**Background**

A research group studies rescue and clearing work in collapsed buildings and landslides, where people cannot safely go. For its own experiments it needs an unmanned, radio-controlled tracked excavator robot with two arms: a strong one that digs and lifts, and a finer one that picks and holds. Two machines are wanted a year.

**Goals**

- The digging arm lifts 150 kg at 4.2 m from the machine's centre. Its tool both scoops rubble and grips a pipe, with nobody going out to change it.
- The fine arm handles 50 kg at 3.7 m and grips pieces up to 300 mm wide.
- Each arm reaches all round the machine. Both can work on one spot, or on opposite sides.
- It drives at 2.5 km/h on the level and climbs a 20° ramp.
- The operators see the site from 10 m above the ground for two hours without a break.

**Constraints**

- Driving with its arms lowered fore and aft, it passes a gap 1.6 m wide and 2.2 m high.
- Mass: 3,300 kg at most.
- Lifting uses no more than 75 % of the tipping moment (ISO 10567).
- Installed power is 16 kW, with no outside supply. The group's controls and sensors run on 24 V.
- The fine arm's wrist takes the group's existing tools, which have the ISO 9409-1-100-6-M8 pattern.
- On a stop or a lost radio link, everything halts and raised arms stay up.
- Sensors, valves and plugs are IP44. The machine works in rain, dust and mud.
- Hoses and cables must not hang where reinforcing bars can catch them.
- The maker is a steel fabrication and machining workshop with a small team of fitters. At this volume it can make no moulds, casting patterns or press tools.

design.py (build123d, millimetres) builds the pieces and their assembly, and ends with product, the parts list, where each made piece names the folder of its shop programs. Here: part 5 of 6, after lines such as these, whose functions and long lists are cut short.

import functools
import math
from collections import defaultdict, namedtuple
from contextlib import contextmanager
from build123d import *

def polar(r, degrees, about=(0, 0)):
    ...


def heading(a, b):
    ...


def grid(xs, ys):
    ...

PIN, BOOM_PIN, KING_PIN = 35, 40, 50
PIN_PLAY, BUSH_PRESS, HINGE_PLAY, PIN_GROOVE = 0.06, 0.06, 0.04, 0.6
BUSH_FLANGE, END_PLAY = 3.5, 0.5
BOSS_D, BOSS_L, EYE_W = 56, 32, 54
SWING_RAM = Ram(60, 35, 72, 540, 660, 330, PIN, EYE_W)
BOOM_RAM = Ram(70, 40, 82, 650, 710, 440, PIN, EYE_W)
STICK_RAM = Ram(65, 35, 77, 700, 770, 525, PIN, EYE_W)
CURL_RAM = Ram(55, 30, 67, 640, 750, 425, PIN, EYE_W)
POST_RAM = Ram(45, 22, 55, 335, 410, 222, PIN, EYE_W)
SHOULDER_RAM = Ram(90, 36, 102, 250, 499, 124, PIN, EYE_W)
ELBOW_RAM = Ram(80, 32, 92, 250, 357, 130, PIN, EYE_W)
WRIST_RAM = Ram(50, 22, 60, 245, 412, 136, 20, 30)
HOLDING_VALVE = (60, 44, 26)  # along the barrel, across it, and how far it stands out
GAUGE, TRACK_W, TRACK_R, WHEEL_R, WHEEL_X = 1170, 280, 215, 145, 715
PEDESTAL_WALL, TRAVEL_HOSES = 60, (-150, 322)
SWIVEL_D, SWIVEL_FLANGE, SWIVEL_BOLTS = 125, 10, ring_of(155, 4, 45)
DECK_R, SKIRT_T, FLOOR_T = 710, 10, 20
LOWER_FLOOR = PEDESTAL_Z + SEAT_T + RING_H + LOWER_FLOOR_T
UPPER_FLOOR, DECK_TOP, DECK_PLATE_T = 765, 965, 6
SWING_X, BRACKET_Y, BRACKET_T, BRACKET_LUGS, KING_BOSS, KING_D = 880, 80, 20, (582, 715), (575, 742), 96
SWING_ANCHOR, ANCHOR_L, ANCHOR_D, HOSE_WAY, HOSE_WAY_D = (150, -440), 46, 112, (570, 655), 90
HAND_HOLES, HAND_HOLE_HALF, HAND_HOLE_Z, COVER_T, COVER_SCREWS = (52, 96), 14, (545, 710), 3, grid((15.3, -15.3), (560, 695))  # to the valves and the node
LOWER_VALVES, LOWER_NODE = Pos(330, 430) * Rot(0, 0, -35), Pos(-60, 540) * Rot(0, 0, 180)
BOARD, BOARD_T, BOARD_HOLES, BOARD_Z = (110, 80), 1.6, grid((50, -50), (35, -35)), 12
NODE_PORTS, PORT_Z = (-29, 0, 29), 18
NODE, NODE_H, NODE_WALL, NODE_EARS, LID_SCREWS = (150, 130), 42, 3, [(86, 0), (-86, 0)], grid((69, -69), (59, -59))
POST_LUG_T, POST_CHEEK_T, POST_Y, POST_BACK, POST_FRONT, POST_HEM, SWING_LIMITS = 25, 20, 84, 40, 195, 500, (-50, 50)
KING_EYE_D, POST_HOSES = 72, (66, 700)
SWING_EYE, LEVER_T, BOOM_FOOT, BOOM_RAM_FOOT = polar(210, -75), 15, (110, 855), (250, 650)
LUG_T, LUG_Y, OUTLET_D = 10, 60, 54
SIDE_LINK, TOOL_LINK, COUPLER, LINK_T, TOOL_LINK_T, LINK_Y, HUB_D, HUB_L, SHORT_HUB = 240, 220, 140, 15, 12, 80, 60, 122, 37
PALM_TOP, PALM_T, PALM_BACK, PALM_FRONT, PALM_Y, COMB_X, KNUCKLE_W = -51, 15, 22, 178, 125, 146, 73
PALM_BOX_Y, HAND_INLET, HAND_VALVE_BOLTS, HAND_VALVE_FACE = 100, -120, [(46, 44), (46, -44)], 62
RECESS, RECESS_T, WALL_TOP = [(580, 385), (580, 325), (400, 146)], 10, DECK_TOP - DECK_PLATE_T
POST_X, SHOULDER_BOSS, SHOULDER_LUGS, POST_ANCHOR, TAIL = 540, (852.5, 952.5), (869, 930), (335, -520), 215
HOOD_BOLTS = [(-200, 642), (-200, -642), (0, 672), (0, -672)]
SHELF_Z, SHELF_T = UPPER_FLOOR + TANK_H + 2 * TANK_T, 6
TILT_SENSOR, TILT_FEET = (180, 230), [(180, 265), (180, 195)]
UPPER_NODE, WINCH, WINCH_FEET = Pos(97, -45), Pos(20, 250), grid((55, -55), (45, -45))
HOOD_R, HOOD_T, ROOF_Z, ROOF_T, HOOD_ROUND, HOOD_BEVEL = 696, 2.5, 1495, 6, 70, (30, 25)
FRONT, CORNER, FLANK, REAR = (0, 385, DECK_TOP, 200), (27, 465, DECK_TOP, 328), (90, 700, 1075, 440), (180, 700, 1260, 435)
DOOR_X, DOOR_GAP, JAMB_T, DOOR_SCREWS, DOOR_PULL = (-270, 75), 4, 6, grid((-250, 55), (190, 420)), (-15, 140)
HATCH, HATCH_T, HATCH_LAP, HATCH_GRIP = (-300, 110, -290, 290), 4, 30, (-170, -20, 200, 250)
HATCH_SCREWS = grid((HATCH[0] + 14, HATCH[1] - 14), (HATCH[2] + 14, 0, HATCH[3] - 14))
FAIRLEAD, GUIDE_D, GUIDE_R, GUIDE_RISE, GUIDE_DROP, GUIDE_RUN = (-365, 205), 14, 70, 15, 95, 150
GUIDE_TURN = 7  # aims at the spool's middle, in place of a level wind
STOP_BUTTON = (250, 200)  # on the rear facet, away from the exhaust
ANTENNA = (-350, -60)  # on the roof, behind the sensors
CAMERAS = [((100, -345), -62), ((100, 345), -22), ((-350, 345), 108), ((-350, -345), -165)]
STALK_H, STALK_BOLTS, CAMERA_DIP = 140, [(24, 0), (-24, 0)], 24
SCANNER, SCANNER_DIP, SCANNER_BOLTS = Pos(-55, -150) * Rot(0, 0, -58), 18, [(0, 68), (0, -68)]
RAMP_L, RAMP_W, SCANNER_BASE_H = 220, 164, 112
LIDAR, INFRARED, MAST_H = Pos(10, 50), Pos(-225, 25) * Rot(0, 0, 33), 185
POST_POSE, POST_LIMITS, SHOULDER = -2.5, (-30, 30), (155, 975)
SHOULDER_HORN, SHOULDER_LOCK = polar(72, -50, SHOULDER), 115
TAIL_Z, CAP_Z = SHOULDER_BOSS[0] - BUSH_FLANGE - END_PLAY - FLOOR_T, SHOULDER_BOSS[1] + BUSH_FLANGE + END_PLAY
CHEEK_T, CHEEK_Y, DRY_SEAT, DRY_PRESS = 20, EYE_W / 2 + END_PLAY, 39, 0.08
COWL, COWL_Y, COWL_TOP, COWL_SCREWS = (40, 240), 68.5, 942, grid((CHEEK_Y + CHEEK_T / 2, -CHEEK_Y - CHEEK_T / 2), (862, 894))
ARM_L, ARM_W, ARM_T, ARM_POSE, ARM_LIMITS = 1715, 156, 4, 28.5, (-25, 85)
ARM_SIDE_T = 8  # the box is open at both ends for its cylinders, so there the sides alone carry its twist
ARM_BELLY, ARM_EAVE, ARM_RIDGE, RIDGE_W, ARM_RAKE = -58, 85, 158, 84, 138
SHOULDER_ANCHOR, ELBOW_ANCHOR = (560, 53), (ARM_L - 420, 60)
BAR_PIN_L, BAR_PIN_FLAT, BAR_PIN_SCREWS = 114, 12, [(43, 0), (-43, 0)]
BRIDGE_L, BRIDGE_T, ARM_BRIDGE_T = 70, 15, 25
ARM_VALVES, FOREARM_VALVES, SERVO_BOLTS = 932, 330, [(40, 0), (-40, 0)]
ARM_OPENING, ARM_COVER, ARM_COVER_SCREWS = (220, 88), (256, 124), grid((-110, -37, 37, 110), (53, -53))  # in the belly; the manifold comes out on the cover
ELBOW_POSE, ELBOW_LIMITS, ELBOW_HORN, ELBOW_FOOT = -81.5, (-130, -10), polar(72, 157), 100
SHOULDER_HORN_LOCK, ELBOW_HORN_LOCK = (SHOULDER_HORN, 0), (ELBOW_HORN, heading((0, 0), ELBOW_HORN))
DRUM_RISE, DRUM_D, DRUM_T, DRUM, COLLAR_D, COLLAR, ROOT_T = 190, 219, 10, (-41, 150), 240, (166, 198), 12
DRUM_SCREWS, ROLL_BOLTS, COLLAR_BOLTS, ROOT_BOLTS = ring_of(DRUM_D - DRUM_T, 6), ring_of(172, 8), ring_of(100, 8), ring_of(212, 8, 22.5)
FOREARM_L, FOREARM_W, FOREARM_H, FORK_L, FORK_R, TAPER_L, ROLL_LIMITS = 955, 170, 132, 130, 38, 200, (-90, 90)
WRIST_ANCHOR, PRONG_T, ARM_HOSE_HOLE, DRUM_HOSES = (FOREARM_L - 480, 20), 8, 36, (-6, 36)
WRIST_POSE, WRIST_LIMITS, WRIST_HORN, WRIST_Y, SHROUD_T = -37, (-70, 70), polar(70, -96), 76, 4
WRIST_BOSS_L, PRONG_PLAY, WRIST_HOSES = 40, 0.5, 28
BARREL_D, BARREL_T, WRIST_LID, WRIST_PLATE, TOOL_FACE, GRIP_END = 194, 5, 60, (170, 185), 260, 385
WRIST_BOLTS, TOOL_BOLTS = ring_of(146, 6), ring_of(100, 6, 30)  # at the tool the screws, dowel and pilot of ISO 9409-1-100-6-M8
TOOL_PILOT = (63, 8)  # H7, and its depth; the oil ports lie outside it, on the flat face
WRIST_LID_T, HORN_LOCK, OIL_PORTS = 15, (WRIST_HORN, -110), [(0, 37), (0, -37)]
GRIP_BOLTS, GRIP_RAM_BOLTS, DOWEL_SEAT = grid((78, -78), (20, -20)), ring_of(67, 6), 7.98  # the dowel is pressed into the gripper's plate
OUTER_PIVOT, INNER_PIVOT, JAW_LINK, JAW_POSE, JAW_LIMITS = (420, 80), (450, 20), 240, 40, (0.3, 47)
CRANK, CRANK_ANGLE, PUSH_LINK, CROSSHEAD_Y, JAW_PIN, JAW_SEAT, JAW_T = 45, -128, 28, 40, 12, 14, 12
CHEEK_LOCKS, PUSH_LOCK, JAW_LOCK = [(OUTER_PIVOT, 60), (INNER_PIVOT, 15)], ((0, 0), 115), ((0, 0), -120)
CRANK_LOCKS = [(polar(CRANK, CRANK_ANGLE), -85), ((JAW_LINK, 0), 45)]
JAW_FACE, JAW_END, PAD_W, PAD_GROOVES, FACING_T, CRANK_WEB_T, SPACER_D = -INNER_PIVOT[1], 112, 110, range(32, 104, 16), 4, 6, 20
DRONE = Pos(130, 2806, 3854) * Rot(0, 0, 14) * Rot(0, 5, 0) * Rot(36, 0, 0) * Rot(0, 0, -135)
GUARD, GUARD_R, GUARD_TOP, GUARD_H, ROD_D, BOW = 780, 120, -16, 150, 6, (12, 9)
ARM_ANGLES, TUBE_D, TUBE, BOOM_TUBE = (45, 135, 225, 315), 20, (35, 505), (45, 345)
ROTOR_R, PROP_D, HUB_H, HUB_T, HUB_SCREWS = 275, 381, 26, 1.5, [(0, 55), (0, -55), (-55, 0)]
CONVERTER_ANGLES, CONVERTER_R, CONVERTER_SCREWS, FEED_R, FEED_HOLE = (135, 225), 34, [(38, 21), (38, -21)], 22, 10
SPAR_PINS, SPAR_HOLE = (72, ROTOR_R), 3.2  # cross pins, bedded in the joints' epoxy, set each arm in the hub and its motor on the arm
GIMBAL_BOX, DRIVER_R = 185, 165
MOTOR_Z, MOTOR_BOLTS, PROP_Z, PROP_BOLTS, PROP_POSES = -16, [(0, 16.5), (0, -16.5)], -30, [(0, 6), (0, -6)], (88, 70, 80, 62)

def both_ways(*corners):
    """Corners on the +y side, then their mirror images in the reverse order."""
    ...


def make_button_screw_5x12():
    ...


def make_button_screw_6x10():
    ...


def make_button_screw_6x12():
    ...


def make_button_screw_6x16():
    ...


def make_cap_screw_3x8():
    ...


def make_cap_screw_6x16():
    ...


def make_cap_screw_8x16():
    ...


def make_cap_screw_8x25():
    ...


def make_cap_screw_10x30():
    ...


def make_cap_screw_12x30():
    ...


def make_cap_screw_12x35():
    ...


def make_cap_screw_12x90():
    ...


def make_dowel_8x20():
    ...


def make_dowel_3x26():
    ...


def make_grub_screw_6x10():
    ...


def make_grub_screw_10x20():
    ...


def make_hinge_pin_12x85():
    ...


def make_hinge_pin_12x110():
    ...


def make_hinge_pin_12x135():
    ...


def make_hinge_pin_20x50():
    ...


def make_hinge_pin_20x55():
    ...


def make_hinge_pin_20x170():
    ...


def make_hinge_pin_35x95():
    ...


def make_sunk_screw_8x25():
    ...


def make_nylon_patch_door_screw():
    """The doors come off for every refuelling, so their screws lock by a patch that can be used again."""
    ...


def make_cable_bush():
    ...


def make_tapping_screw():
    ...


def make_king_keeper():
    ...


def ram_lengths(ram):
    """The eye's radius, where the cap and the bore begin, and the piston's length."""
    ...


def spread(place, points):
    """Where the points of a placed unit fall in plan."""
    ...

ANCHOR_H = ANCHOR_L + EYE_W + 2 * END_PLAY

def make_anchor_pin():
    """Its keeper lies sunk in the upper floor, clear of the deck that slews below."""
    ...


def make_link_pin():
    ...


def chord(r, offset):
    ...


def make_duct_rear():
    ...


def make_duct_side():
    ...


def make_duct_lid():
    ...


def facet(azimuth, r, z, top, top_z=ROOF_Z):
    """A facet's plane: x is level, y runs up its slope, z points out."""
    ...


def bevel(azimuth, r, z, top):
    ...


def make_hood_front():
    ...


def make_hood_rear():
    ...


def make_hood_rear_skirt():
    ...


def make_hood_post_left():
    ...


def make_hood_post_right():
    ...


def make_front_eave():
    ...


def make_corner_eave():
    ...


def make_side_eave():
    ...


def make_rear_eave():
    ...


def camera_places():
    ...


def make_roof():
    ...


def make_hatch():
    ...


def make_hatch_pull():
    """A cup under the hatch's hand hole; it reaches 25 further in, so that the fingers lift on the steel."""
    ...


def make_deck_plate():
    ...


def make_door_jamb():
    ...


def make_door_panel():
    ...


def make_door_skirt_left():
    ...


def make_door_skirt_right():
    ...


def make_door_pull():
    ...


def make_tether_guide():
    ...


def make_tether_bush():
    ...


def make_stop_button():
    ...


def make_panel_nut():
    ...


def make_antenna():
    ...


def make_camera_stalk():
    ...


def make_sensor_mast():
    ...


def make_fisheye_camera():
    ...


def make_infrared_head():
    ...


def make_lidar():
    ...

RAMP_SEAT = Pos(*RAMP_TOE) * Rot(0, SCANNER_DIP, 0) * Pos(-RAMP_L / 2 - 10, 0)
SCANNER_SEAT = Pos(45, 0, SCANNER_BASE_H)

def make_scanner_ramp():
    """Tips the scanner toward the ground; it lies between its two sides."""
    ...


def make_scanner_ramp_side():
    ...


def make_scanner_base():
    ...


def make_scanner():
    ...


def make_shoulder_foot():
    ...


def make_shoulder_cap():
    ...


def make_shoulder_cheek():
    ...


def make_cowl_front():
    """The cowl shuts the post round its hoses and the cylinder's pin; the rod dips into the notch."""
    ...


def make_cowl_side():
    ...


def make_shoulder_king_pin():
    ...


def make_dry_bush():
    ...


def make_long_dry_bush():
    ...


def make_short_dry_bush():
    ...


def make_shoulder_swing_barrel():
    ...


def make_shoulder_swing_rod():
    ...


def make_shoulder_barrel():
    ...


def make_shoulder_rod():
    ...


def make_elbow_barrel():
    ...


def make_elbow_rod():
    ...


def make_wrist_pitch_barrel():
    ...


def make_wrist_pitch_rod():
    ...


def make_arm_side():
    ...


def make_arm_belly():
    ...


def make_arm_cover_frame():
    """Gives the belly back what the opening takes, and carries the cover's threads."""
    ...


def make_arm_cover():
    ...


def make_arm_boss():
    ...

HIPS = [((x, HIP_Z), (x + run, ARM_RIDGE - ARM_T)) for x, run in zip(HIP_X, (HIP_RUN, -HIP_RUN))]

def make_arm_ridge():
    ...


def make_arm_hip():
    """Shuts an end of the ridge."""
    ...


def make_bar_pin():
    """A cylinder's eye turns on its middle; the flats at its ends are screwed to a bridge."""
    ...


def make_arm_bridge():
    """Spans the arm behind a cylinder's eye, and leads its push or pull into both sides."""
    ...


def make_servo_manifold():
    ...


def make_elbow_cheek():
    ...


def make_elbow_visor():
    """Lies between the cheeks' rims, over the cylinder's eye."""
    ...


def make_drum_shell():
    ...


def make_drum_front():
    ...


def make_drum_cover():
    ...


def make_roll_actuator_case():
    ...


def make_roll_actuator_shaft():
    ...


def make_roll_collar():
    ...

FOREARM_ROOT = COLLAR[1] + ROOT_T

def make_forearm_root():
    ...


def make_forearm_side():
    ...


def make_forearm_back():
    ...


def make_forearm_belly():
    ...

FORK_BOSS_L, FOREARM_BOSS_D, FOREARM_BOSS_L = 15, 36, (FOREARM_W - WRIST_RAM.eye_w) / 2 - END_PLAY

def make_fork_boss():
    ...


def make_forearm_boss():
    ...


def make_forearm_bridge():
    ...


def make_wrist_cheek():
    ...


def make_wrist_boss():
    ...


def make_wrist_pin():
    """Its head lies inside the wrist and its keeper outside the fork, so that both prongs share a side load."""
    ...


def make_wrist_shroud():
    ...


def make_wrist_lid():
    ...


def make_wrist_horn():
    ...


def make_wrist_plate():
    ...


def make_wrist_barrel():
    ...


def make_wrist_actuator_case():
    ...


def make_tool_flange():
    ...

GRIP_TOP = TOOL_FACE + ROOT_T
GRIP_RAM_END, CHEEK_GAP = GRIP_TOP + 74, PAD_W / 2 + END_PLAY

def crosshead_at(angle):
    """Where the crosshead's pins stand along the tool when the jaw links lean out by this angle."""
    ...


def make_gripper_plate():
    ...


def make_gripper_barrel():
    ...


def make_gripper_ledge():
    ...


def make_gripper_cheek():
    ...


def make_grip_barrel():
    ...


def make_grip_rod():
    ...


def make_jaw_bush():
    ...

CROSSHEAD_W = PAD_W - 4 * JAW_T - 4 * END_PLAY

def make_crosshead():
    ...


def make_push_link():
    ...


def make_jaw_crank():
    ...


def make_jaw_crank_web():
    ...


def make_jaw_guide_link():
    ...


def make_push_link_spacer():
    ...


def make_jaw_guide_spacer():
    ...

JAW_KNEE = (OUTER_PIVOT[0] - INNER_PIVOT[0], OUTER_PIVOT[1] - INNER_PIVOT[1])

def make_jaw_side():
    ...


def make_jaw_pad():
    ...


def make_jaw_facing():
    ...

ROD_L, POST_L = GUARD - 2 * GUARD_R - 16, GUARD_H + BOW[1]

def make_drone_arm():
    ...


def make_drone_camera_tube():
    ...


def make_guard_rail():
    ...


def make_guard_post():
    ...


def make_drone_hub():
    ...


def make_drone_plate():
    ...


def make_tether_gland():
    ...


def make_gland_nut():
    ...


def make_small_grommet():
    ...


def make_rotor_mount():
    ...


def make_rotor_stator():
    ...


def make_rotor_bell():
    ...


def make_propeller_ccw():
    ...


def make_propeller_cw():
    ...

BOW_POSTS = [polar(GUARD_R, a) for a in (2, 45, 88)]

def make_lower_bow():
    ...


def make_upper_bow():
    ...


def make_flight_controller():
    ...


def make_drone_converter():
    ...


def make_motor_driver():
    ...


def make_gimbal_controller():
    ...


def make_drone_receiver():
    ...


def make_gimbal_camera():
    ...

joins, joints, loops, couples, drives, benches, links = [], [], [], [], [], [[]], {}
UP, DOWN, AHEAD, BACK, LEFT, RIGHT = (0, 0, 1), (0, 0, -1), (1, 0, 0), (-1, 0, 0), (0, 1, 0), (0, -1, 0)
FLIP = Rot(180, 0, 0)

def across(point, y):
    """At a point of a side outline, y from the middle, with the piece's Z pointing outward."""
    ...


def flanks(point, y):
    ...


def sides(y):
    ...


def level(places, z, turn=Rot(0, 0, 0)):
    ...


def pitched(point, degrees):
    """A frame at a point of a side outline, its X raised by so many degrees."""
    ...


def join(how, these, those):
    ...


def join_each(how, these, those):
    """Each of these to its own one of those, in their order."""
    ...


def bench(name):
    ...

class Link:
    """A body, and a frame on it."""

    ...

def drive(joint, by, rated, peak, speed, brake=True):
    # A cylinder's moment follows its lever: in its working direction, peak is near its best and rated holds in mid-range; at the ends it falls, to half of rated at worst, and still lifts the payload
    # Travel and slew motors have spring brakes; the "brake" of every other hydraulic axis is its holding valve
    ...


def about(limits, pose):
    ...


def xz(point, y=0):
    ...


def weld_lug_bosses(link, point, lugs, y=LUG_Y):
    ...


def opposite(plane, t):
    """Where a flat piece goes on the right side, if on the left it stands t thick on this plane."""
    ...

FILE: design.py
def assemble_hood(deck, doors, make, x):
    """One end of the hood, with the jambs for both doors' screws at x."""
    middle = (DOOR_SCREWS[0][1] + DOOR_SCREWS[1][1]) / 2
    with bench(make.piece.lower()):
        shell = deck.put(make)
        for side, door in doors.items():
            turn = Pos(0, middle) * Rot(0, 0, 0 if x * side < 0 else 180) * Pos(0, -middle)
            join("weld", door.put(make_door_jamb, Pos(-side * x, 0, -JAMB_T) * turn, come=DOWN, travel=100), shell)
    deck.bring([f"@{make.piece.lower()}"], travel=600)
    return shell


def assemble_housing(deck):
    flank, roof_top = facet(*FLANK), deck.shifted(Pos(0, 0, ROOF_Z + ROOF_T))
    doors = {1: deck.shifted(flank.location), -1: deck.shifted(facet(-FLANK[0], *FLANK[1:]).location)}
    with bench("housing"):
        base = deck.put(make_deck_plate, Pos(0, 0, WALL_TOP))
        duct = deck.put(make_duct_side) + deck.put(make_duct_rear)
        join("weld", duct, base + deck.put(make_duct_lid))
        skirt = deck.put(make_hood_rear_skirt)
        rear, front = (assemble_hood(deck, doors, make, x) for make, (x, _) in zip((make_hood_rear, make_hood_front), DOOR_SCREWS[::2]))
        posts = deck.put(make_hood_post_left, come=LEFT) + deck.put(make_hood_post_right, come=RIGHT)
        join("weld", front + skirt + posts, base)
        join("weld", posts, front)
        join("weld", rear, skirt)
        eaves = {front[0]: deck.put(make_front_eave), rear[0]: deck.put(make_rear_eave)}
        for make, which, shell in ((make_corner_eave, CORNER, front), (make_side_eave, FLANK, rear)):
            eaves[shell[0]] += deck.put(make, Pos(), opposite(bevel(*which), HOOD_T) * bevel(*which).location.inverse(), come=UP)
        roof = deck.put(make_roof)
        for shell, strips in eaves.items():
            join("weld", strips, [shell] + roof)
        guide = deck.shifted(Pos(*FAIRLEAD, ROOF_Z) * Rot(0, 0, GUIDE_TURN))
        pipe = guide.put(make_tether_guide, come=DOWN, travel=100)
        join("weld", pipe, roof)  # stainless to mild steel, with 309L filler
        join("glue", guide.put(make_tether_bush, Pos(0, 0, GUIDE_RISE), Pos(GUIDE_RUN, 0, -GUIDE_DROP) * Rot(0, 90, 0), travel=20), pipe)
        for place in camera_places():
            assemble_sensor(roof_top.shifted(place), roof, ROOF_T, make_camera_stalk, make_fisheye_camera, STALK_H)
        button = deck.shifted(facet(*REAR).location * Pos(*STOP_BUTTON))
        button.put(make_stop_button, Pos(0, 0, HOOD_T))
        button.put(make_panel_nut, FLIP, travel=60)
        roof_top.put(make_antenna, Pos(*ANTENNA))
        roof_top.put(make_panel_nut, Pos(*ANTENNA, -ROOF_T) * FLIP, travel=60)
    deck.bring(["@housing"], travel=600)
    deck.put(make_cap_screw_8x16, *level(HOOD_BOLTS, DECK_TOP))
    for (side, door), name, make in zip(doors.items(), ("left door", "right door"), (make_door_skirt_left, make_door_skirt_right)):
        with bench(name):
            panel = deck.put(make_door_panel, flank.location if side > 0 else opposite(flank, HOOD_T))
            join("weld", deck.put(make, come=(0, side, 0)), panel)
            join("glue", door.put(make_door_pull, Pos((1 - side) * DOOR_PULL[0], 0, HOOD_T)), panel)
        door.bring([f"@{name}"], travel=60)
        door.put(make_nylon_patch_door_screw, *level([(-side * x, s) for x, s in DOOR_SCREWS], HOOD_T), travel=40)
    hatch = roof_top.shifted(Pos(0, 0, HATCH_T))
    with bench("hatch"):
        lid = roof_top.put(make_hatch)
        cheeks = hatch.shifted(SCANNER).put(make_scanner_ramp_side, *sides((RAMP_W - HATCH_T) / 2))
        ramp = hatch.put(make_scanner_ramp, SCANNER)
        join("weld", cheeks, lid + ramp)
        join("glue", lid, roof_top.put(make_hatch_pull, come=DOWN))
        assemble_sensor(hatch.shifted(INFRARED), lid, HATCH_T, make_sensor_mast, make_infrared_head, MAST_H)
        assemble_sensor(hatch.shifted(LIDAR), lid, HATCH_T, make_lidar)
        assemble_sensor(hatch.shifted(SCANNER * RAMP_SEAT), ramp, HATCH_T, make_scanner_base)
        seat = hatch.shifted(SCANNER * RAMP_SEAT * SCANNER_SEAT)
        seat.put(make_scanner)
        seat.put(make_cap_screw_6x16, *level(SCANNER_BOLTS, 5))
    hatch.bring(["@hatch"])
    for spot in level(HATCH_SCREWS, 0):
        hatch.put(make_button_screw_6x10, spot, travel=40)


def assemble_sensor(link, sheet, t, make_foot, make_head=None, height=0):
    join("press", link.put(make_cable_bush, Pos(0, 0, -t) * FLIP, travel=10), sheet)
    link.put(make_foot)
    link.put(make_cap_screw_6x16, *level(STALK_BOLTS, -t, FLIP), travel=40)
    if make_head:
        link.put(make_head, Pos(0, 0, height))
        link.put(make_grub_screw_6x10, across((0, height - 15), 22), travel=30)


ALONG = Plane((0, 0, 0), x_dir=(0, -1, 0), z_dir=(1, 0, 0)).location  # lays a round piece's Z along a link's X, its Y downward


def assemble_shoulder_post(deck):
    post = deck.shifted(Pos(POST_X, 0, 0) * Rot(0, 0, POST_POSE), "shoulder post")
    with bench("shoulder post"):
        foot = post.put(make_shoulder_foot, Pos(0, 0, TAIL_Z))
        cheeks = post.put(make_shoulder_cheek, *sides(CHEEK_Y + CHEEK_T / 2))
        cap = post.put(make_shoulder_cap, Pos(0, 0, CAP_Z))
        join("weld", cheeks, foot + cap)
        post.pin_stop(Pos(0, 0, CAP_Z + FLOOR_T), cap, KING_PIN)
    deck.bring(["@shoulder post"], AHEAD, 450)
    post.pin(make_shoulder_king_pin, Pos(0, 0, CAP_Z + FLOOR_T), make_king_keeper)
    post.shifted(Pos(0, 0, sum(SHOULDER_BOSS) / 2)).joint("shoulder swing", deck, UP, about(POST_LIMITS, POST_POSE))
    return post


def assemble_shoulder_swing(deck, post):
    z = TAIL_Z + FLOOR_T / 2
    unit = deck.ram("shoulder swing", POST_RAM, (make_shoulder_swing_barrel, make_shoulder_swing_rod), (*POST_ANCHOR, z), post, (-TAIL, 0, z), UP, BACK, 90)
    deck.pin(make_anchor_pin, Pos(*POST_ANCHOR, UPPER_FLOOR + ANCHOR_H + LEVER_T), travel=300)
    post.shifted(Pos(0, 0, z) * Rot(90, 0, 0)).hinge_pin(make_hinge_pin_20x50, (-TAIL, 0), 180, screw_travel=120)
    drive("shoulder swing", unit, 5000, 7100, 30)


def assemble_servo_block(link, x, z, come):
    link.put(make_servo_manifold, Pos(x, 0, z + ARM_T), come=come, travel=900)
    link.put(make_button_screw_6x10, *level(spread(Pos(x, 0), SERVO_BOLTS), z, FLIP))


def bridge_frame(arm, anchor, other, horn):
    """At a cylinder's anchor in the arm, its X pointing away from the rod."""
    eye = (arm.frame.inverse() * other.frame * Pos(*xz(horn))).position
    return arm.shifted(pitched(anchor, heading((eye.X, eye.Z), anchor)))


def bolt_ram(arm, name, size, makes, anchor, other, horn):
    """A cylinder and its pin slide in level from the arm's end, and tip against the bridge; the screws go in through the belly."""
    seat = bridge_frame(arm, anchor, other, horn)
    with bench(f"{name} cylinder"):
        unit = arm.ram(name, size, makes, xz(anchor), other, xz(horn))
        seat.put(make_bar_pin, across((0, 0), 0), travel=BAR_PIN_L)
    back = Plane(arm.frame.inverse() * seat.frame).x_dir
    out, edge = -math.copysign(1, back.X), math.copysign(ARM_BRIDGE_T / 2, back.X * back.Z)
    arm.bring_by([f"@{name} cylinder"], (30 * out, 0, 0), (0, 0, (BOSS_D + PIN) / 2 + 1 - anchor[1]), (620 * out, 0, 0))
    benches[-1][-1]["turn"] = {"at": seat.point(BAR_PIN_FLAT, 0, edge), "axis": arm.way(LEFT), "angle": math.degrees(math.atan(back.Z / back.X))}
    for y, z in BAR_PIN_SCREWS:
        bolt = seat.place(make_cap_screw_12x90, Pos(BAR_PIN_FLAT + BRIDGE_L, y, z) * Rot(0, 90, 0))
        middle = anchor[0] + back.X * (BAR_PIN_FLAT + BRIDGE_L / 2 + 100)
        arm.bring_by(bolt, tuple(back * 100), (ARM_VALVES - middle, -y, 0), (0, 0, -300))
    return unit

def assemble_arm(post):
    arm = post.shifted(pitched(SHOULDER, ARM_POSE), "upper arm")
    elbow = arm.shifted(pitched((ARM_L, 0), ELBOW_POSE), "elbow drum")
    arm.joint("shoulder", post, span=about(ARM_LIMITS, ARM_POSE))
    elbow.joint("elbow", arm, span=about(ELBOW_LIMITS, ELBOW_POSE))
    lift, bend = (SHOULDER_ANCHOR, post, SHOULDER_HORN), (ELBOW_ANCHOR, elbow, ELBOW_HORN)
    with bench("upper arm"):
        belly = arm.put(make_arm_belly, Pos(0, 0, ARM_BELLY))
        opening = arm.shifted(Pos(ARM_VALVES, 0, ARM_BELLY))
        join("weld", opening.put(make_arm_cover_frame, Pos(0, 0, ARM_T)), belly)
        walls = arm.put(make_arm_side, *sides((ARM_W - ARM_SIDE_T) / 2), come="side")
        seats = flanks((0, 0), LINK_Y - (BOSS_L + END_PLAY) / 2)  # the shoulder's bushes lie far apart, against the swing's moment
        hubs = arm.put(make_arm_boss, *seats)
        join_each("weld", hubs, walls)
        weld_lug_bosses(arm, (ARM_L, 0), walls, LINK_Y)
        bridges = [copy for ends in (lift, bend) for copy in bridge_frame(arm, *ends).place(make_arm_bridge, Pos(BAR_PIN_FLAT, 0, 0))]
        arm.bring(bridges)
        join("weld", bridges, walls)
        with bench("arm ridge"):
            ridge = arm.put(make_arm_ridge)
            join("weld", arm.put(make_arm_hip, *[pitched(hip[0], heading(*hip)) * Pos(0, 0, z) for hip, z in zip(HIPS, (-ARM_T, 0))], come=DOWN), ridge)
        arm.bring(["@arm ridge"])
        join("weld", walls, belly + ridge)
        join_each("press", arm.put(make_long_dry_bush, *seats), hubs)
        drive("shoulder", bolt_ram(arm, "shoulder", SHOULDER_RAM, (make_shoulder_barrel, make_shoulder_rod), *lift), 8000, 9400, 45)
        drive("elbow", bolt_ram(arm, "elbow", ELBOW_RAM, (make_elbow_barrel, make_elbow_rod), *bend), 3800, 5200, 60)
        with bench("arm cover"):
            opening.put(make_arm_cover, Pos(0, 0, -ARM_T))
            assemble_servo_block(opening, 0, -ARM_T, UP)
        opening.bring(["@arm cover"], DOWN)
        opening.put(make_button_screw_6x16, *level(ARM_COVER_SCREWS, -ARM_T, FLIP), travel=40)
    arm.bring(["@upper arm"], AHEAD)
    post.pin(make_link_pin, across(SHOULDER, LINK_Y))
    post.put(make_grub_screw_10x20, *[side * pitched(SHOULDER, SHOULDER_LOCK - 90) * Pos(0, 0, (PIN - PIN_PLAY) / 2 + 20) for side in sides(CHEEK_Y + CHEEK_T / 2)], travel=40)
    post.hinge_pin(make_hinge_pin_35x95, *SHOULDER_HORN_LOCK)
    with bench("cowl"):
        front = post.put(make_cowl_front, Pos(COWL[1] + COVER_T / 2, 0, 0))
        join("weld", post.put(make_cowl_side, *sides(COWL_Y - COVER_T / 2), come="side"), front)
    post.bring(["@cowl"], AHEAD)
    post.put(make_button_screw_6x12, *[Pos(COWL[1] + COVER_T, *p) * Rot(0, 90, 0) for p in COWL_SCREWS], travel=40)
    return arm, elbow


def assemble_drum(arm, elbow):
    drum = elbow.shifted(Pos(0, 0, DRUM_RISE) * ALONG)
    forearm = elbow.shifted(Pos(0, 0, DRUM_RISE), "forearm")
    collar = forearm.shifted(ALONG)
    with bench("elbow drum"):
        shell = drum.put(make_drum_shell)
        cheeks = elbow.put(make_elbow_cheek, *sides(CHEEK_Y + CHEEK_T / 2), come=DOWN)
        join("weld", shell, cheeks + drum.put(make_drum_front, Pos(0, 0, DRUM[1])))
        join("weld", elbow.put(make_elbow_visor, Rot(90, 0, 0), come=BACK), cheeks)
        join_each("press", elbow.put(make_dry_bush, *flanks((0, 0), CHEEK_Y + CHEEK_T / 2)), cheeks)
        unit = drum.place(make_roll_actuator_case) + collar.place(make_roll_actuator_shaft)
        drum.bring(unit, DOWN)
        drum.put(make_cap_screw_12x30, *level(ROLL_BOLTS, DRUM[1] - 16, FLIP))
        drum.put(make_drum_cover, Pos(0, 0, DRUM[0]) * FLIP)
        drum.put(make_button_screw_5x12, *level(DRUM_SCREWS, DRUM[0] - ARM_T, FLIP))
        collar.put(make_roll_collar)
        collar.put(make_cap_screw_12x35, *level(COLLAR_BOLTS, COLLAR[0] + 20))
    arm.bring(["@elbow drum"], AHEAD)
    arm.pin(make_link_pin, across((ARM_L, 0), LINK_Y))
    elbow.hinge_pin(make_hinge_pin_35x95, *ELBOW_HORN_LOCK)
    forearm.shifted(Pos(DRUM[1] - 30, 0, 0)).joint("forearm roll", elbow, AHEAD, ROLL_LIMITS)
    drive("forearm roll", unit, 1000, 1200, 60)
    return forearm


def assemble_forearm(forearm):
    wrist = forearm.shifted(pitched((FOREARM_L, 0), WRIST_POSE), "wrist")
    gripper = wrist.shifted(Rot(90, 0, 0), "gripper")
    nose = wrist.shifted(ALONG)
    with bench("forearm"):
        belly = forearm.put(make_forearm_belly, Pos(0, 0, -FOREARM_H / 2))
        walls = forearm.put(make_forearm_side, *sides((FOREARM_W - PRONG_T) / 2), come="side")
        forks = forearm.put(make_fork_boss, *flanks((FOREARM_L, 0), WRIST_Y + END_PLAY + FORK_BOSS_L / 2))
        anchors = forearm.put(make_forearm_boss, *[pitched(WRIST_ANCHOR, -90) * spot for spot in flanks((0, 0), (FOREARM_W - FOREARM_BOSS_L) / 2)])
        join("weld", forearm.put(make_forearm_bridge, Pos(WRIST_ANCHOR[0] - FOREARM_BOSS_D / 2, 0, WRIST_ANCHOR[1] - BRIDGE_T / 2)), anchors + walls)
        flanges = belly + forearm.put(make_forearm_back)
        join_each("weld", forks, walls)
        join_each("weld", anchors, walls)
        join("weld", walls, flanges)
        join("weld", walls + flanges, forearm.put(make_forearm_root, ALONG * Pos(0, 0, COLLAR[1]), come=BACK))
        join_each("press", forearm.put(make_short_dry_bush, *flanks((FOREARM_L, 0), WRIST_Y + END_PLAY + FORK_BOSS_L / 2)), forks)
        assemble_servo_block(forearm, FOREARM_VALVES, -FOREARM_H / 2, BACK)
    forearm.bring(["@forearm"], AHEAD)
    forearm.shifted(ALONG).put(make_cap_screw_10x30, *level(ROOT_BOLTS, FOREARM_ROOT))
    wrist.joint("wrist pitch", forearm, span=about(WRIST_LIMITS, WRIST_POSE))
    heads = [spot * FLIP for spot in flanks((0, 0), WRIST_Y - WRIST_BOSS_L)]
    with bench("wrist"):
        lid = nose.put(make_wrist_lid, Pos(0, 0, WRIST_LID))
        horns = wrist.put(make_wrist_horn, *sides((WRIST_RAM.eye_w + LUG_T) / 2 + END_PLAY), come=BACK)
        cheeks = wrist.put(make_wrist_cheek, *sides(WRIST_Y - CHEEK_T / 2), come="side")
        bosses = wrist.put(make_wrist_boss, *flanks((0, 0), WRIST_Y - WRIST_BOSS_L / 2))
        join_each("weld", bosses, cheeks)
        for head, boss in zip(heads, bosses):
            wrist.pin_stop(head, [boss])
        base = nose.put(make_wrist_plate, Pos(0, 0, WRIST_PLATE[0]))
        shrouds = nose.put(make_wrist_shroud, come=LEFT) + nose.put(make_wrist_shroud, Rot(0, 0, 180), come=RIGHT)
        join("weld", horns + cheeks + shrouds, lid)
        join("weld", cheeks + nose.put(make_wrist_barrel, Pos(0, 0, WRIST_PLATE[1])), base)
        unit = nose.place(make_wrist_actuator_case) + gripper.place(make_tool_flange, ALONG)
        nose.bring(unit)
        nose.put(make_cap_screw_8x25, *level(WRIST_BOLTS, WRIST_PLATE[1] + 12))
        drive("wrist pitch", forearm.ram("wrist", WRIST_RAM, (make_wrist_pitch_barrel, make_wrist_pitch_rod), xz(WRIST_ANCHOR), wrist, xz(WRIST_HORN), come=BACK), 1000, 1650, 90)
        wrist.hinge_pin(make_hinge_pin_20x55, *HORN_LOCK)
    forearm.bring(["@wrist"], AHEAD, 550)
    for head in heads:
        wrist.pin(make_wrist_pin, head, room=2)
    forearm.hinge_pin(make_hinge_pin_20x170, WRIST_ANCHOR, -90)
    gripper.shifted(Pos(WRIST_PLATE[1], 0, 0)).joint("wrist roll", wrist, AHEAD, (-180, 180))
    drive("wrist roll", unit, 400, 450, 90)
    return gripper


def press_jaw_bushes(link, point, y, pair):
    join_each("press", link.put(make_jaw_bush, *flanks(point, y), travel=20), pair)


def weld_link_pair(link, make, y, make_spacer, *xs):
    with bench(link.body):
        right = link.put(make, Pos(0, -y, 0))
        spacers = link.put(make_spacer, *[Pos(x, 0, 0) for x in xs], come=LEFT)
        pair = link.put(make, Pos(0, y, 0), come=LEFT) + right
        join("weld", spacers, pair)
        for x in xs:
            press_jaw_bushes(link, (x, 0), y, pair)


def assemble_gripper(gripper):
    round_, stroke = gripper.shifted(ALONG), crosshead_at(JAW_POSE)
    head = gripper.shifted(Pos(stroke, 0, 0), "crosshead")
    layers = [PAD_W / 2 - JAW_T / 2 - k * (JAW_T + END_PLAY) for k in range(3)]
    crank_end = polar(CRANK, JAW_POSE + CRANK_ANGLE, OUTER_PIVOT)
    halves = {"jaw 1": gripper, "jaw 2": gripper.shifted(FLIP)}
    pushers = {name: half.shifted(pitched((stroke, CROSSHEAD_Y), heading((stroke, CROSSHEAD_Y), crank_end)), f"{name} push link") for name, half in halves.items()}
    head.joint("grip stroke", gripper, AHEAD, (crosshead_at(JAW_LIMITS[0]) - stroke - 1, crosshead_at(JAW_LIMITS[0]) - stroke + 37), "slide")
    with bench("grip drive"):
        base = round_.put(make_gripper_plate, Pos(0, 0, GRIP_TOP) * FLIP)
        join("press", round_.put(make_dowel_8x20, Pos(50, 0, GRIP_TOP - 1) * FLIP), base)
        unit = round_.place(make_grip_barrel) + head.place(make_grip_rod, ALONG)
        round_.bring(unit)
        round_.put(make_sunk_screw_8x25, *level(GRIP_RAM_BOLTS, TOOL_FACE, FLIP))
    round_.bring(["@grip drive"])
    round_.put(make_cap_screw_8x25, *level(TOOL_BOLTS, GRIP_TOP))
    with bench("crosshead"):
        bar = head.put(make_crosshead)
        for point in both_ways((0, CROSSHEAD_Y)):
            press_jaw_bushes(head, point, (CROSSHEAD_W - JAW_T) / 2, bar)
    head.bring(["@crosshead"], AHEAD)
    head.put(make_cap_screw_12x35, ALONG * Pos(0, 0, 10))
    for name, pusher in pushers.items():
        weld_link_pair(pusher, make_push_link, layers[1], make_push_link_spacer, PUSH_LINK)
        gripper.bring([f"@{name} push link"], AHEAD)
        pusher.hinge_pin(make_hinge_pin_12x85, *PUSH_LOCK)
        pusher.joint(f"{name} push link", head)
    with bench("gripper body"):
        shell = round_.put(make_gripper_barrel, Pos(0, 0, GRIP_TOP))
        ledges = round_.put(make_gripper_ledge, Pos(0, 0, GRIP_TOP), Pos(0, 0, GRIP_TOP) * Rot(0, 0, 180))
        cheeks = gripper.put(make_gripper_cheek, *sides(CHEEK_GAP + JAW_T / 2), come=AHEAD)
        join("weld", ledges + cheeks, shell)
        join_each("weld", cheeks, ledges[::-1])
    round_.bring(["@gripper body"])
    round_.put(make_cap_screw_8x25, *level(GRIP_BOLTS, GRIP_TOP + ROOT_T))
    for name, half in halves.items():
        crank = half.shifted(pitched(OUTER_PIVOT, JAW_POSE), f"{name} crank")
        guide = half.shifted(pitched(INNER_PIVOT, JAW_POSE), f"{name} guide")
        jaw = half.shifted(pitched(polar(JAW_LINK, JAW_POSE, INNER_PIVOT), 0), name)
        with bench(f"{name} crank"):
            web, cranks = crank.put(make_jaw_crank_web, Pos(0, 0, 16)), crank.put(make_jaw_crank, *sides(layers[0]), come="side")
            join("weld", cranks, web)
            press_jaw_bushes(crank, (0, 0), layers[0], cranks)
        half.bring([f"@{name} crank"], AHEAD)
        crank.hinge_pin(make_hinge_pin_12x110, *CRANK_LOCKS[0])
        half.hinge_pin(make_hinge_pin_12x135, *CHEEK_LOCKS[0])
        weld_link_pair(guide, make_jaw_guide_link, layers[2], make_jaw_guide_spacer, 0, JAW_LINK)
        half.bring([f"@{name} guide"], AHEAD)
        half.hinge_pin(make_hinge_pin_12x135, *CHEEK_LOCKS[1])
        with bench(name):
            pad = jaw.put(make_jaw_pad)
            pair = jaw.put(make_jaw_side, *sides(layers[1]))
            join("weld", pair, pad)
            press_jaw_bushes(jaw, JAW_KNEE, layers[1], pair)
            join("glue", jaw.put(make_jaw_facing, come=DOWN), pad)
        guide.bring([f"@{name}"], AHEAD)
        jaw.hinge_pin(make_hinge_pin_12x85, *JAW_LOCK)
        crank.hinge_pin(make_hinge_pin_12x110, *CRANK_LOCKS[1])
        crank.joint("grip" if name == "jaw 1" else f"{name} crank", gripper, span=about(JAW_LIMITS, JAW_POSE) if name == "jaw 1" else None)
        guide.joint(f"{name} guide", gripper)
        jaw.shifted(pitched(JAW_KNEE, 0)).joint(name, crank)
        jaw.close(guide, (0, 0, 0))
        pushers[name].close(crank, (PUSH_LINK, 0, 0))
    drive("grip", unit, 950, 1100, 45)


def assemble_drone(deck):
    drone, lying = Link("drone", DRONE), Rot(0, 90, 0)
    corner = GUARD / 2 - GUARD_R
    drone.shifted(Pos(0, 0, -HUB_H / 2)).joint("tether", deck, UP, kind="ball", slack=True)
    with bench("drone"):
        hub, plates, bows = drone.put(make_drone_hub), [], []
        for turn in (FLIP, Pos()):
            face = drone.shifted(turn * Pos(0, 0, HUB_H / 2))
            plates += face.put(make_drone_plate)
            face.put(make_tapping_screw, *level(HUB_SCREWS, HUB_T))
            if turn is FLIP:
                face.put(make_tether_gland, Pos(0, 0, HUB_T))
                face.put(make_gland_nut, FLIP)
                for angle in CONVERTER_ANGLES:
                    seat = drone.shifted(Rot(0, 0, angle) * Pos(0, 0, -HUB_H / 2 - HUB_T))
                    seat.put(make_small_grommet, Pos(FEED_R, 0) * FLIP, travel=40)
                    seat.put(make_drone_converter, come=DOWN)
                    seat.put(make_cap_screw_3x8, *level(CONVERTER_SCREWS, HUB_T))
        join("glue", drone.put(make_flight_controller, Pos(0, 0, HUB_H / 2 + HUB_T)), plates[1:])  # on damping foam tape
        boom = drone.put(make_drone_camera_tube, Pos(BOOM_TUBE[0], 0, 0) * lying)
        join("glue", boom, hub + drone.put(make_gimbal_camera, Pos(BOOM_TUBE[1], 0, 0), come=AHEAD) + drone.put(make_gimbal_controller, Pos(GIMBAL_BOX, 0)))
        for k, angle in enumerate(ARM_ANGLES, 1):
            arm = drone.shifted(Rot(0, 0, angle))
            spar = arm.put(make_drone_arm, Pos(TUBE[0], 0, 0) * lying)
            sockets = hub + arm.put(make_rotor_mount, Pos(ROTOR_R, 0, 0), come=AHEAD)
            pins = arm.put(make_dowel_3x26, *[Pos(r, HUB_H / 2) * Rot(90, 0, 0) for r in SPAR_PINS], come=LEFT if angle < 180 else RIGHT, travel=30)
            join_each("glue", pins, sockets)
            join("glue", spar, sockets + arm.put(make_motor_driver, Pos(DRIVER_R, 0)))
            motor = arm.shifted(Pos(ROTOR_R, 0, MOTOR_Z))
            rotor = motor.shifted(Rot(0, 0, PROP_POSES[k - 1]), f"propeller {k}")
            unit = motor.place(make_rotor_stator) + rotor.place(make_rotor_bell)
            motor.bring(unit, DOWN)
            motor.put(make_cap_screw_3x8, *level(MOTOR_BOLTS, 4))
            rotor.put(make_propeller_ccw if k % 2 else make_propeller_cw, Pos(0, 0, PROP_Z), come=DOWN)
            rotor.put(make_cap_screw_3x8, *level(PROP_BOLTS, PROP_Z - 4, FLIP))
            rotor.shifted(Pos(0, 0, -15)).joint(f"propeller {k}", drone, UP if k % 2 else DOWN)
            drive(f"propeller {k}", unit, 0.35, 0.55, 36000, False)
            bend = drone.shifted(Rot(0, 0, angle - 45) * Pos(corner, corner, GUARD_TOP))
            upper = bend.put(make_upper_bow, come=(*polar(1, 45), 0))
            posts = bend.put(make_guard_post, *level(BOW_POSTS, BOW[1] / 2, FLIP))
            bows.append(upper + bend.put(make_lower_bow, Pos(0, 0, -GUARD_H), come=DOWN))
            join("glue", upper, spar)
            join("glue", posts, bows[-1])
        for k in range(4):
            for tier in (0, 1):
                rail = drone.put(make_guard_rail, Rot(0, 0, 90 * k) * Pos(GUARD / 2, ROD_L / 2, GUARD_TOP - tier * GUARD_H) * Rot(90, 0, 0), come=UP, travel=8)
                join("glue", rail, [bows[k][tier], bows[k - 1][tier]])
                if (k, tier) == (2, 0):
                    join("glue", rail, drone.put(make_drone_receiver, Pos(-GUARD / 2, 0, GUARD_TOP)))
    drone.bring(["@drone"])


# ======== Hoses and cables
# Every hose is drawn at its own outside diameter; end fittings, plugs, sleeves and ties are left out

HOSE, PIPE, WIRE, POWER, HIGH_VOLTAGE, BEND = "black rubber", "zinc steel", "dark grey plastic", "#c0281e plastic", "orange plastic", 3.2
DN = {3: 6, 5: 10, 6: 13, 8: 15, 10: 17, 12: 20, 16: 24, 38: 48}  # outside diameter by bore; from 6 to 16 as EN 857 2SC
LEAD, SLEEVE = 5, "#e8d200 plastic"  # looms that rub as their joint turns wear an abrasion sleeve
cables = []


def lay(d, finish, *legs, r=0):
    """Each leg is a link and the corners of the way along it; from leg to leg the cable hangs free."""
    through = []
    for link, *corners in legs:
        points = [Vector(*c) for c in corners]
        ways = [(b - a).normalized() for a, b in zip(points, points[1:])]
        stops = [(points[0], ways[0])]
        for corner, before, after in zip(points[1:], ways, ways[1:]):
            back = max(r, BEND * d) * math.tan(math.radians(before.get_angle(after) / 2))
            stops += [(corner - before * back, before), (corner + after * back, after)]
        through += [[link.body, link.point(*p), link.way(way)] for p, way in stops + [(points[-1], ways[-1])]]
    cables.append({"d": d, "finish": finish, "through": through})


def beside(link, side, corners, offset):
    """A leg that runs so far beside another; side is the way across at its start."""
    points, aside = [Vector(*c) for c in corners], Vector(*side).normalized() * offset
    ways = [(b - a).normalized() for a, b in zip(points, points[1:])]
    moved = [points[0] + aside]
    for corner, before, after in zip(points[1:], ways, ways[1:]):
        mitre = (before + after).normalized()
        moved.append(corner + aside - before * (aside.dot(mitre) / before.dot(mitre)))
        aside -= mitre * (2 * aside.dot(mitre))
    return link, *map(tuple, moved + [points[-1] + aside])


def loom(bore_d, *legs, lead=LEAD, r=0, sleeve=None):
    """Two hoses side by side, with the sensor or bus lead between them. Each leg is a link, the way across, and its corners."""
    d = DN[bore_d]
    for size, finish, offset in [(d, HOSE, (d + lead) / 2), (d, HOSE, -(d + lead) / 2)] + [(lead, WIRE, 0)] * bool(lead):
        lay(size, sleeve or finish, *[beside(link, side, corners, offset) for link, side, *corners in legs], r=max(r, BEND * d))


def port(name, ram, x, side, way=DOWN):
    """A loom's last leg, square on to a barrel's ports, x from its eye."""
    return links[f"{name} barrel"], way, *[(x, side * (ram.outer / 2 + stand), 0) for stand in (4, -1)]


def valve_port(name, ram, side, way):
    """A loom's last leg, past a barrel's eye into its holding valve."""
    y, x = side * (ram.outer / 2 + HOLDING_VALVE[2] / 2), ram_lengths(ram)[1]
    return links[f"{name} barrel"], way, (x - 10, y, 0), (x + 4, y, 0)


def plug(node, k, side):
    """The first leg from a node's connector, out through its wall."""
    return node, *[(NODE_PORTS[k], side * y, PORT_Z) for y in (BOARD[1] / 2, NODE[1] / 2)]


def lay_upper_deck():
    top = links["upper deck"]
    node, button = top.shifted(Pos(0, 0, SHELF_Z + SHELF_T) * UPPER_NODE), top.shifted(facet(*REAR).location * Pos(*STOP_BUTTON))
    lay(DN[38], HOSE, (top, (-225, -437, 955), (-315, -430, 955)))  # oil tank to pump
    lay(DN[16], HOSE, (top, (-385, -380, 1035), (-385, -490, 1035), (-392, -510, 810), (-307, -535, 810)))  # pump to filter
    lay(DN[16], HOSE, (top, (-250, -500, 812), (-250, -345, 812), (-50, -345, 812), (-50, -260, 812)))  # filter to valve block
    lay(DN[10], HOSE, (top, (175, -225, 805), (105, -225, 805)))  # accumulator
    lay(DN[16], HOSE, (top, (-85, -170, 815), (-165, -170, 815), (-150, 255, 815), (-300, 255, 815), (-322, 295, 815)))  # return to cooler
    lay(DN[16], HOSE, (top, (-255, 296, 1236), (-255, 230, 1236), (-188, 100, 1270), (-188, -300, 1270), (-195, -497, 1190), (-105, -497, 1190)))  # cooler to oil tank
    lay(DN[10], HOSE, (top, (-375, -260, 1014), (-375, -260, 1110), (-240, -550, 1185), (-130, -550, 1185), (-96, -520, 1185)))  # the pump's case drain
    lay(DN[10], HOSE, (top, (-SWIVEL_D / 2, 0, 797), (-120, 0, 797), (-120, -110, 855), (-120, -290, 855), (-215, -330, 920), (-215, -415, 1185), (-105, -415, 1185), (-84, -465, 1185)))  # the motors' case drains, to the tank
    lay(DN[6], HOSE, (top, (0, 180, 800), (0, SWIVEL_D / 2, 800)))  # the slew motor's case drain
    lay(10, HOSE, (top, (-25, 497, 1190), (-205, 497, 1190), (-200, 230, 1100), (-200, 120, 1000), (-260, 120, 1000)))  # fuel
    lay(22, HOSE, (top, (-420, 170, 1245), (-420, 198, 1245), (-482, 267, 1240), (-482, 296, 1240)))  # coolant out
    lay(22, HOSE, (top, (-420, 296, 835), (-420, 227, 835)))  # coolant back
    loom(10, (top, AHEAD, (-45, -200, 915), (-45, -200, 995), (-25, 252, 995), (-25, 252, 900)))  # slew motor, brake and encoder
    loom(6, (top, UP, (80, -260, 838), (80, -320, 838), (150, -378, 838), (200, -378, 838)), port("shoulder swing", POST_RAM, 135, 1, UP))
    for x, z in grid((-24, 0, 24), (785, 804)):  # both tracks, pressure and return, to the swivel
        lay(15, PIPE, (top, (x, -140, z), (x, -chord(SWIVEL_D / 2, x), z)))
    lay(11, POWER, (top, (155, -90, 973), (155, -90, 1030), (-130, -90, 1030), (-140, -90, 955), (-200, -90, 955)))  # battery to starter and alternator
    lay(11, HOSE, (top, (155, 90, 973), (155, 90, 1040), (235, 235, 1100), (235, 235, 1185), (190, 235, 1185)))  # battery to isolator
    lay(11, HOSE, (top, (190, 265, 1185), (235, 265, 1185), (235, 265, 1070), (100, 200, 1040), (-150, 50, 1030), (-260, 50, 1030)))  # isolator to engine block
    lay(7, POWER, (top, (146, -90, 965), (100, -90, 965), (-5, 32, 1090), (-5, 32, 1188), (-45, 20, 1188), (-80, 20, 1188)))  # converter, plus
    lay(7, HOSE, (top, (-260, 25, 1045), (-8, 46, 1060), (-8, 46, 1188), (-50, 34, 1188), (-80, 34, 1188)))  # converter, minus
    lay(8, WIRE, (top, (-110, 20, 1207), (-110, 20, 1290), (60, 10, 1290), (155, 85, 1290), (155, 85, 1222)))  # 24 V to the contactor
    lay(8, WIRE, (top, (-110, -20, 1207), (-110, -20, 1290), (35, -60, 1290), (35, -155, 1290), (35, -155, 1247)))  # 24 V to the controller
    lay(6, WIRE, (button, (0, 0, -45), (0, 0, -55)), (top, (-450, -240, 1318), (-340, -220, 1318), (-200, -20, 1350), (155, 115, 1350), (155, 115, 1222)))  # stop loop
    lay(7, WIRE, plug(node, 2, 1), (top, (134, 60, 1175), (134, 65, 1175)))  # switched 24 V
    lay(7, WIRE, plug(node, 1, -1), (top, (97, -130, 1175), (97, -135, 1175)))  # CAN from the controller
    lay(7, WIRE, plug(node, 0, 1), (top, (68, 21, 1175), (68, 47, 1175), (14, 44, 1175), (14, 44, 1090), (10, -200, 1000), (10, -200, 915)))  # main valve block and its coils
    lay(7, WIRE, plug(node, 1, 1), (top, (97, 22, 1175), (97, 60, 1175), (20, 60, 1175), (20, 60, 1090), (15, 0, 950), (15, 0, 837)))  # slip ring and its encoder
    lay(5, WIRE, (top, (-80, -230, 890), (-150, -230, 890), (-150, -120, 1020), (-260, -120, 1020)))  # engine stop solenoid
    lay(6, WIRE, (top, (28, -135, 1215), (28, -60, 1215), (-190, -66, 1215), (-185, -66, 1060), (-185, -40, 1010), (-215, -40, 987)))  # starter relay, glow plugs, throttle and engine sensors
    lay(6, WIRE, (top, (60, -135, 1230), (60, -80, 1230), (20, -20, 1252), (20, 35, 1252)))  # winch motor, clutch and encoder
    lay(6, HIGH_VOLTAGE, (top, (-140, -90, 1310), (-140, 110, 1310), (-140, 110, 1227)))  # 277 V to the switchbox
    lay(6, HIGH_VOLTAGE, (top, (-100, 225, 1210), (-100, 415, 1252), (12, 415, 1252), (12, 383, 1252)))  # and on to the winch's slip ring
    lay(6, WIRE, (top, (-155, 45, 1190), (-155, 95, 1190)))  # 24 V to its charger
    lay(LEAD, WIRE, (top, (135, 122, 1222), (135, 122, 1305), (-100, 122, 1305), (-100, 122, 1227)))  # stop loop, on to the switchbox
    lay(6, WIRE, (top, (175, 80, 1222), (175, 80, 1275), (160, -150, 1275), (160, -150, 1247)))  # switched 24 V to the winch driver; watchdog and moment limiter back
    lay(LEAD, WIRE, (top, (115, -150, 1247), (115, -150, 1325), (115, 415, 1325), (28, 425, 1252), (28, 383, 1252)))  # VDSL pair to the slip ring
    lay(LEAD, WIRE, (top, (*TILT_SENSOR, 799), (*TILT_SENSOR, 1000), (210, 60, 1090), (210, -160, 1120), (210, -160, 1200), (170, -160, 1200)))  # inclinometer
    lay(8, WIRE, (top, (150, -200, 1247), (150, -200, 1400), (*ANTENNA, 1400), (*ANTENNA, ROOF_Z + ROOF_T - 16)))  # antenna leads
    heights = [STALK_H] * len(CAMERAS) + [HATCH_T + RAMP_SEAT.position.Z, HATCH_T, HATCH_T + MAST_H]
    for k, (place, height) in enumerate(zip(camera_places() + [SCANNER * RAMP_SEAT, LIDAR, INFRARED], heights)):
        socket, loft = (45 + 16 * k, -235), 1470 - 8 * k
        lay(6, WIRE, (top, (*socket, 1247), (*socket, loft), *[(place.position.X, place.position.Y, z) for z in (loft, ROOF_Z + ROOF_T + height)]))


def lay_upper_arm():
    top, post, arm, drum, forearm, wrist = (links[name] for name in ("upper deck", "shoulder post", "upper arm", "elbow drum", "forearm", "wrist"))
    starts = {-1: [(105, -180, 840), (160, -168, 840), (235, -166, 902), (300, -170, 902), (350, -77, 902)], 1: [(105, -150, 840), (155, -145, 840), (220, -140, 902), (300, -140, 902), (300, 77, 902)]}
    for s, start in starts.items():  # pressure on the right, return on the left
        lay(DN[10], SLEEVE, (top, *start, (415, 77 * s, 902), (500, 53 * s, 910 + 7 * s), (POST_X, 53 * s, 910 + 7 * s)), (post, (70, 56.5 * s, 917), (95, 56.5 * s, 921)),
            (arm, (10, 56.5 * s, -37), (90, 59 * s, -20), (200, 60 * s, -30), (300, 60 * s, -38), (770, 60 * s, -36), (835, 33 * s, -36), (874, 33 * s, -38)))
    lay(6, SLEEVE, (top, (100, -160, 900), (270, -140, 925), (335, -77, 918), (415, -77, 918), (500, -53, 918), (POST_X, -53, 918)), (post, (70, -57, 930), (95, -57, 934)),
        (arm, (30, -64, -27), (90, -62, -6), (200, -62, -16), (480, -60, -22), (770, -59, -20), (835, -28, -18), (874, -28, -18)))  # bus
    loom(8, (arm, LEFT, (874, 0, -20), (820, 0, -20)), valve_port("shoulder", SHOULDER_RAM, 1, DOWN))
    loom(8, (arm, LEFT, (990, 0, -16), (1100, 0, -16)), valve_port("elbow", ELBOW_RAM, -1, DOWN))
    through, roll = DRUM_HOSES
    loom(6, (arm, LEFT, (990, 17, -39), (1380, 17, -39), (1560, 0, -44), (1680, 0, -44)), (drum, LEFT, (42, 0, 15), (roll - 3, 0, 90), (72, 0, 118)), sleeve=SLEEVE)  # forearm roll
    loom(6, (arm, LEFT, (990, -17, -39), (1400, -17, -39), (1470, -15, -26), (1580, 0, -24), (1680, 0, -29)), (drum, LEFT, (26, 0, 8), (through, 0, 80), (through, 0, DRUM_RISE), (70, 0, DRUM_RISE)),
         (forearm, LEFT, (175, 0, 0), (205, 0, 0), (248, 0, -22), (272, 0, -22)), sleeve=SLEEVE)  # pressure, return and bus, on through the roll axis
    loom(6, (forearm, LEFT, (388, 0, -26), (400, 0, -26)), valve_port("wrist", WRIST_RAM, -1, DOWN))
    for s in (1, -1):  # wrist roll, and the grip through its passages
        z = WRIST_HOSES + 5.5 * s
        loom(5, (forearm, LEFT, (390, 28 * s, -50), (420, 28 * s, -50), (490, 55 * s, -35), (620, 55 * s, z + 12), (740, 0, z + 12), (860, 0, z + 8)), (wrist, LEFT, (45, 0, z), (105, 0, z)))
    lay(LEAD, WIRE, (links["gripper"], (TOOL_FACE - TOOL_PILOT[1], 0, 0), (GRIP_TOP, 0, 0)))  # the grip cylinder's sensors


def lay_lower_deck():
    low, base = links["lower deck"], links["undercarriage"]
    node, radial = low.shifted(Pos(0, 0, LOWER_FLOOR) * LOWER_NODE), low.shifted(Rot(0, 0, 55))
    loom(12, (radial, LEFT, (38, 0, 645), (200, 0, 645), (300, -20, 605), (481, -20, 605)), lead=0)  # pressure and return
    for s in (1, -1):  # each track, from swivel to swivel, then to its motor with brake and encoder
        loom(10, (low, (*polar(s, 73), 0.9), *[(*polar(r * s, a), z) for r, a, z in ((39, -17, 643), (155, -17, 643), (155, 31, 550), (62, 31, 550))]), lead=0)
        x, z = TRAVEL_HOSES
        way = (-35, 18 * s, 402.5), (x, 55 * s, 402.5), (x, 160 * s, z), (x, 350 * s, z), (-300, 420 * s, 365), (-420, 425 * s, 365), (-560, 425 * s, TRACK_R), (-641, 425 * s, TRACK_R)
        loom(10, (base, (0.3, s, 1), *way))
        lay(DN[6], HOSE, beside(base, (-0.3, -s, 1.1), way, 11), r=BEND * DN[10])  # its case drain
    lay(DN[6], HOSE, (low, (-185, 26, 555), (-60, 16, 555)))  # the slew motor's case drain
    lay(DN[8], HOSE, (low, *[(*polar(r, -57), z) for r, z in ((SWIVEL_D / 2, 552), (150, 552), (150, 650), (39, 650))]))  # case drains, from swivel to swivel
    loom(10, (radial, UP, (481, 45, 585), (300, 45, 585), (205, 160, 590), (70, 267, 592), (-73, 215, 592)))  # slew motor, brake and encoder
    loom(6, (radial, UP, (481, -100, 590), (400, -100, 590), (310, -255, 590), (190, -345, 594)), port("swing", SWING_RAM, 300, 1, UP))
    lay(7, WIRE, plug(node, 2, 1), (radial, (335, 190, 590), (385, 62, 622), (300, 35, 630), (150, 75, 645), (33, 23, 645)))  # from the upper slip ring
    lay(7, WIRE, plug(node, 1, 1), (low, (-58, 420, 565), (-40, 330, 570), (0, 200, 570), (0, 100, 586), (0, 40, 586)))  # to the lower slip ring and the travel encoders
    lay(7, WIRE, plug(node, 0, 1), (radial, (400, 200, 570), (540, 150, 645), (540, 66, 645)))  # lower valve block and its coils

def lay_lower_arm():
    low, post, boom, stick, hand = (links[name] for name in ("lower deck", "swing post", "boom", "stick", "hand"))
    valves = low.shifted(Pos(0, 0, LOWER_FLOOR) * LOWER_VALVES)

    def through_the_web(tier, y, *onward):
        x, z = HOSE_WAY[0], HOSE_WAY[1] + 18 * (tier - 1.5)
        return (valves, LEFT, (95, 0, 30 + 18 * tier), (110, 0, 30 + 18 * tier)), (low, AHEAD, (x, 150, z), (x, y, z), *[(along, y, z + rise) for along, rise in onward])

    def up_the_boom(tier, y, *onward):
        return *through_the_web(tier, y, (757, 0), (757, 142 - 18 * tier)), (boom, LEFT, (70, y, 62), (300, y, 140), (850, y, 365), *onward)
    loom(10, *through_the_web(0, 20, (650, 0)), (low, UP, (790, 56, 655), (SWING_X, 58.5, 660)), (post, UP, *[(x, *POST_HOSES) for x in (POST_FRONT - 40, POST_FRONT + 5)]),
         (links["boom barrel"], LEFT, (130, 0, -58), (160, 0, 1 - BOOM_RAM.outer / 2)), sleeve=SLEEVE)
    loom(10, *up_the_boom(3, 0, (1112, 0, 345), (1142, 0, 432)), port("stick", STICK_RAM, 75, -1), sleeve=SLEEVE)
    loom(10, *up_the_boom(2, -40, (1120, -42, 300), (1760, -21, 85), (1830, -21, 45)), (stick, LEFT, (53, -21, -40), (53, -21, 40), (100, -5, 130)), port("curl", CURL_RAM, 70, -1), sleeve=SLEEVE)
    loom(8, *up_the_boom(1, 38, (1120, 42, 300), (1760, 21, 85), (1830, 21, 45)),
         (stick, LEFT, (53, 21, -40), (53, 21, 60), (850, 0, -8), (975, 0, -58), (1030, 0, -62)), (hand, LEFT, (8, 0, HAND_INLET), (PALM_BACK + 1, 0, HAND_INLET)), sleeve=SLEEVE)  # the hand's oil and bus
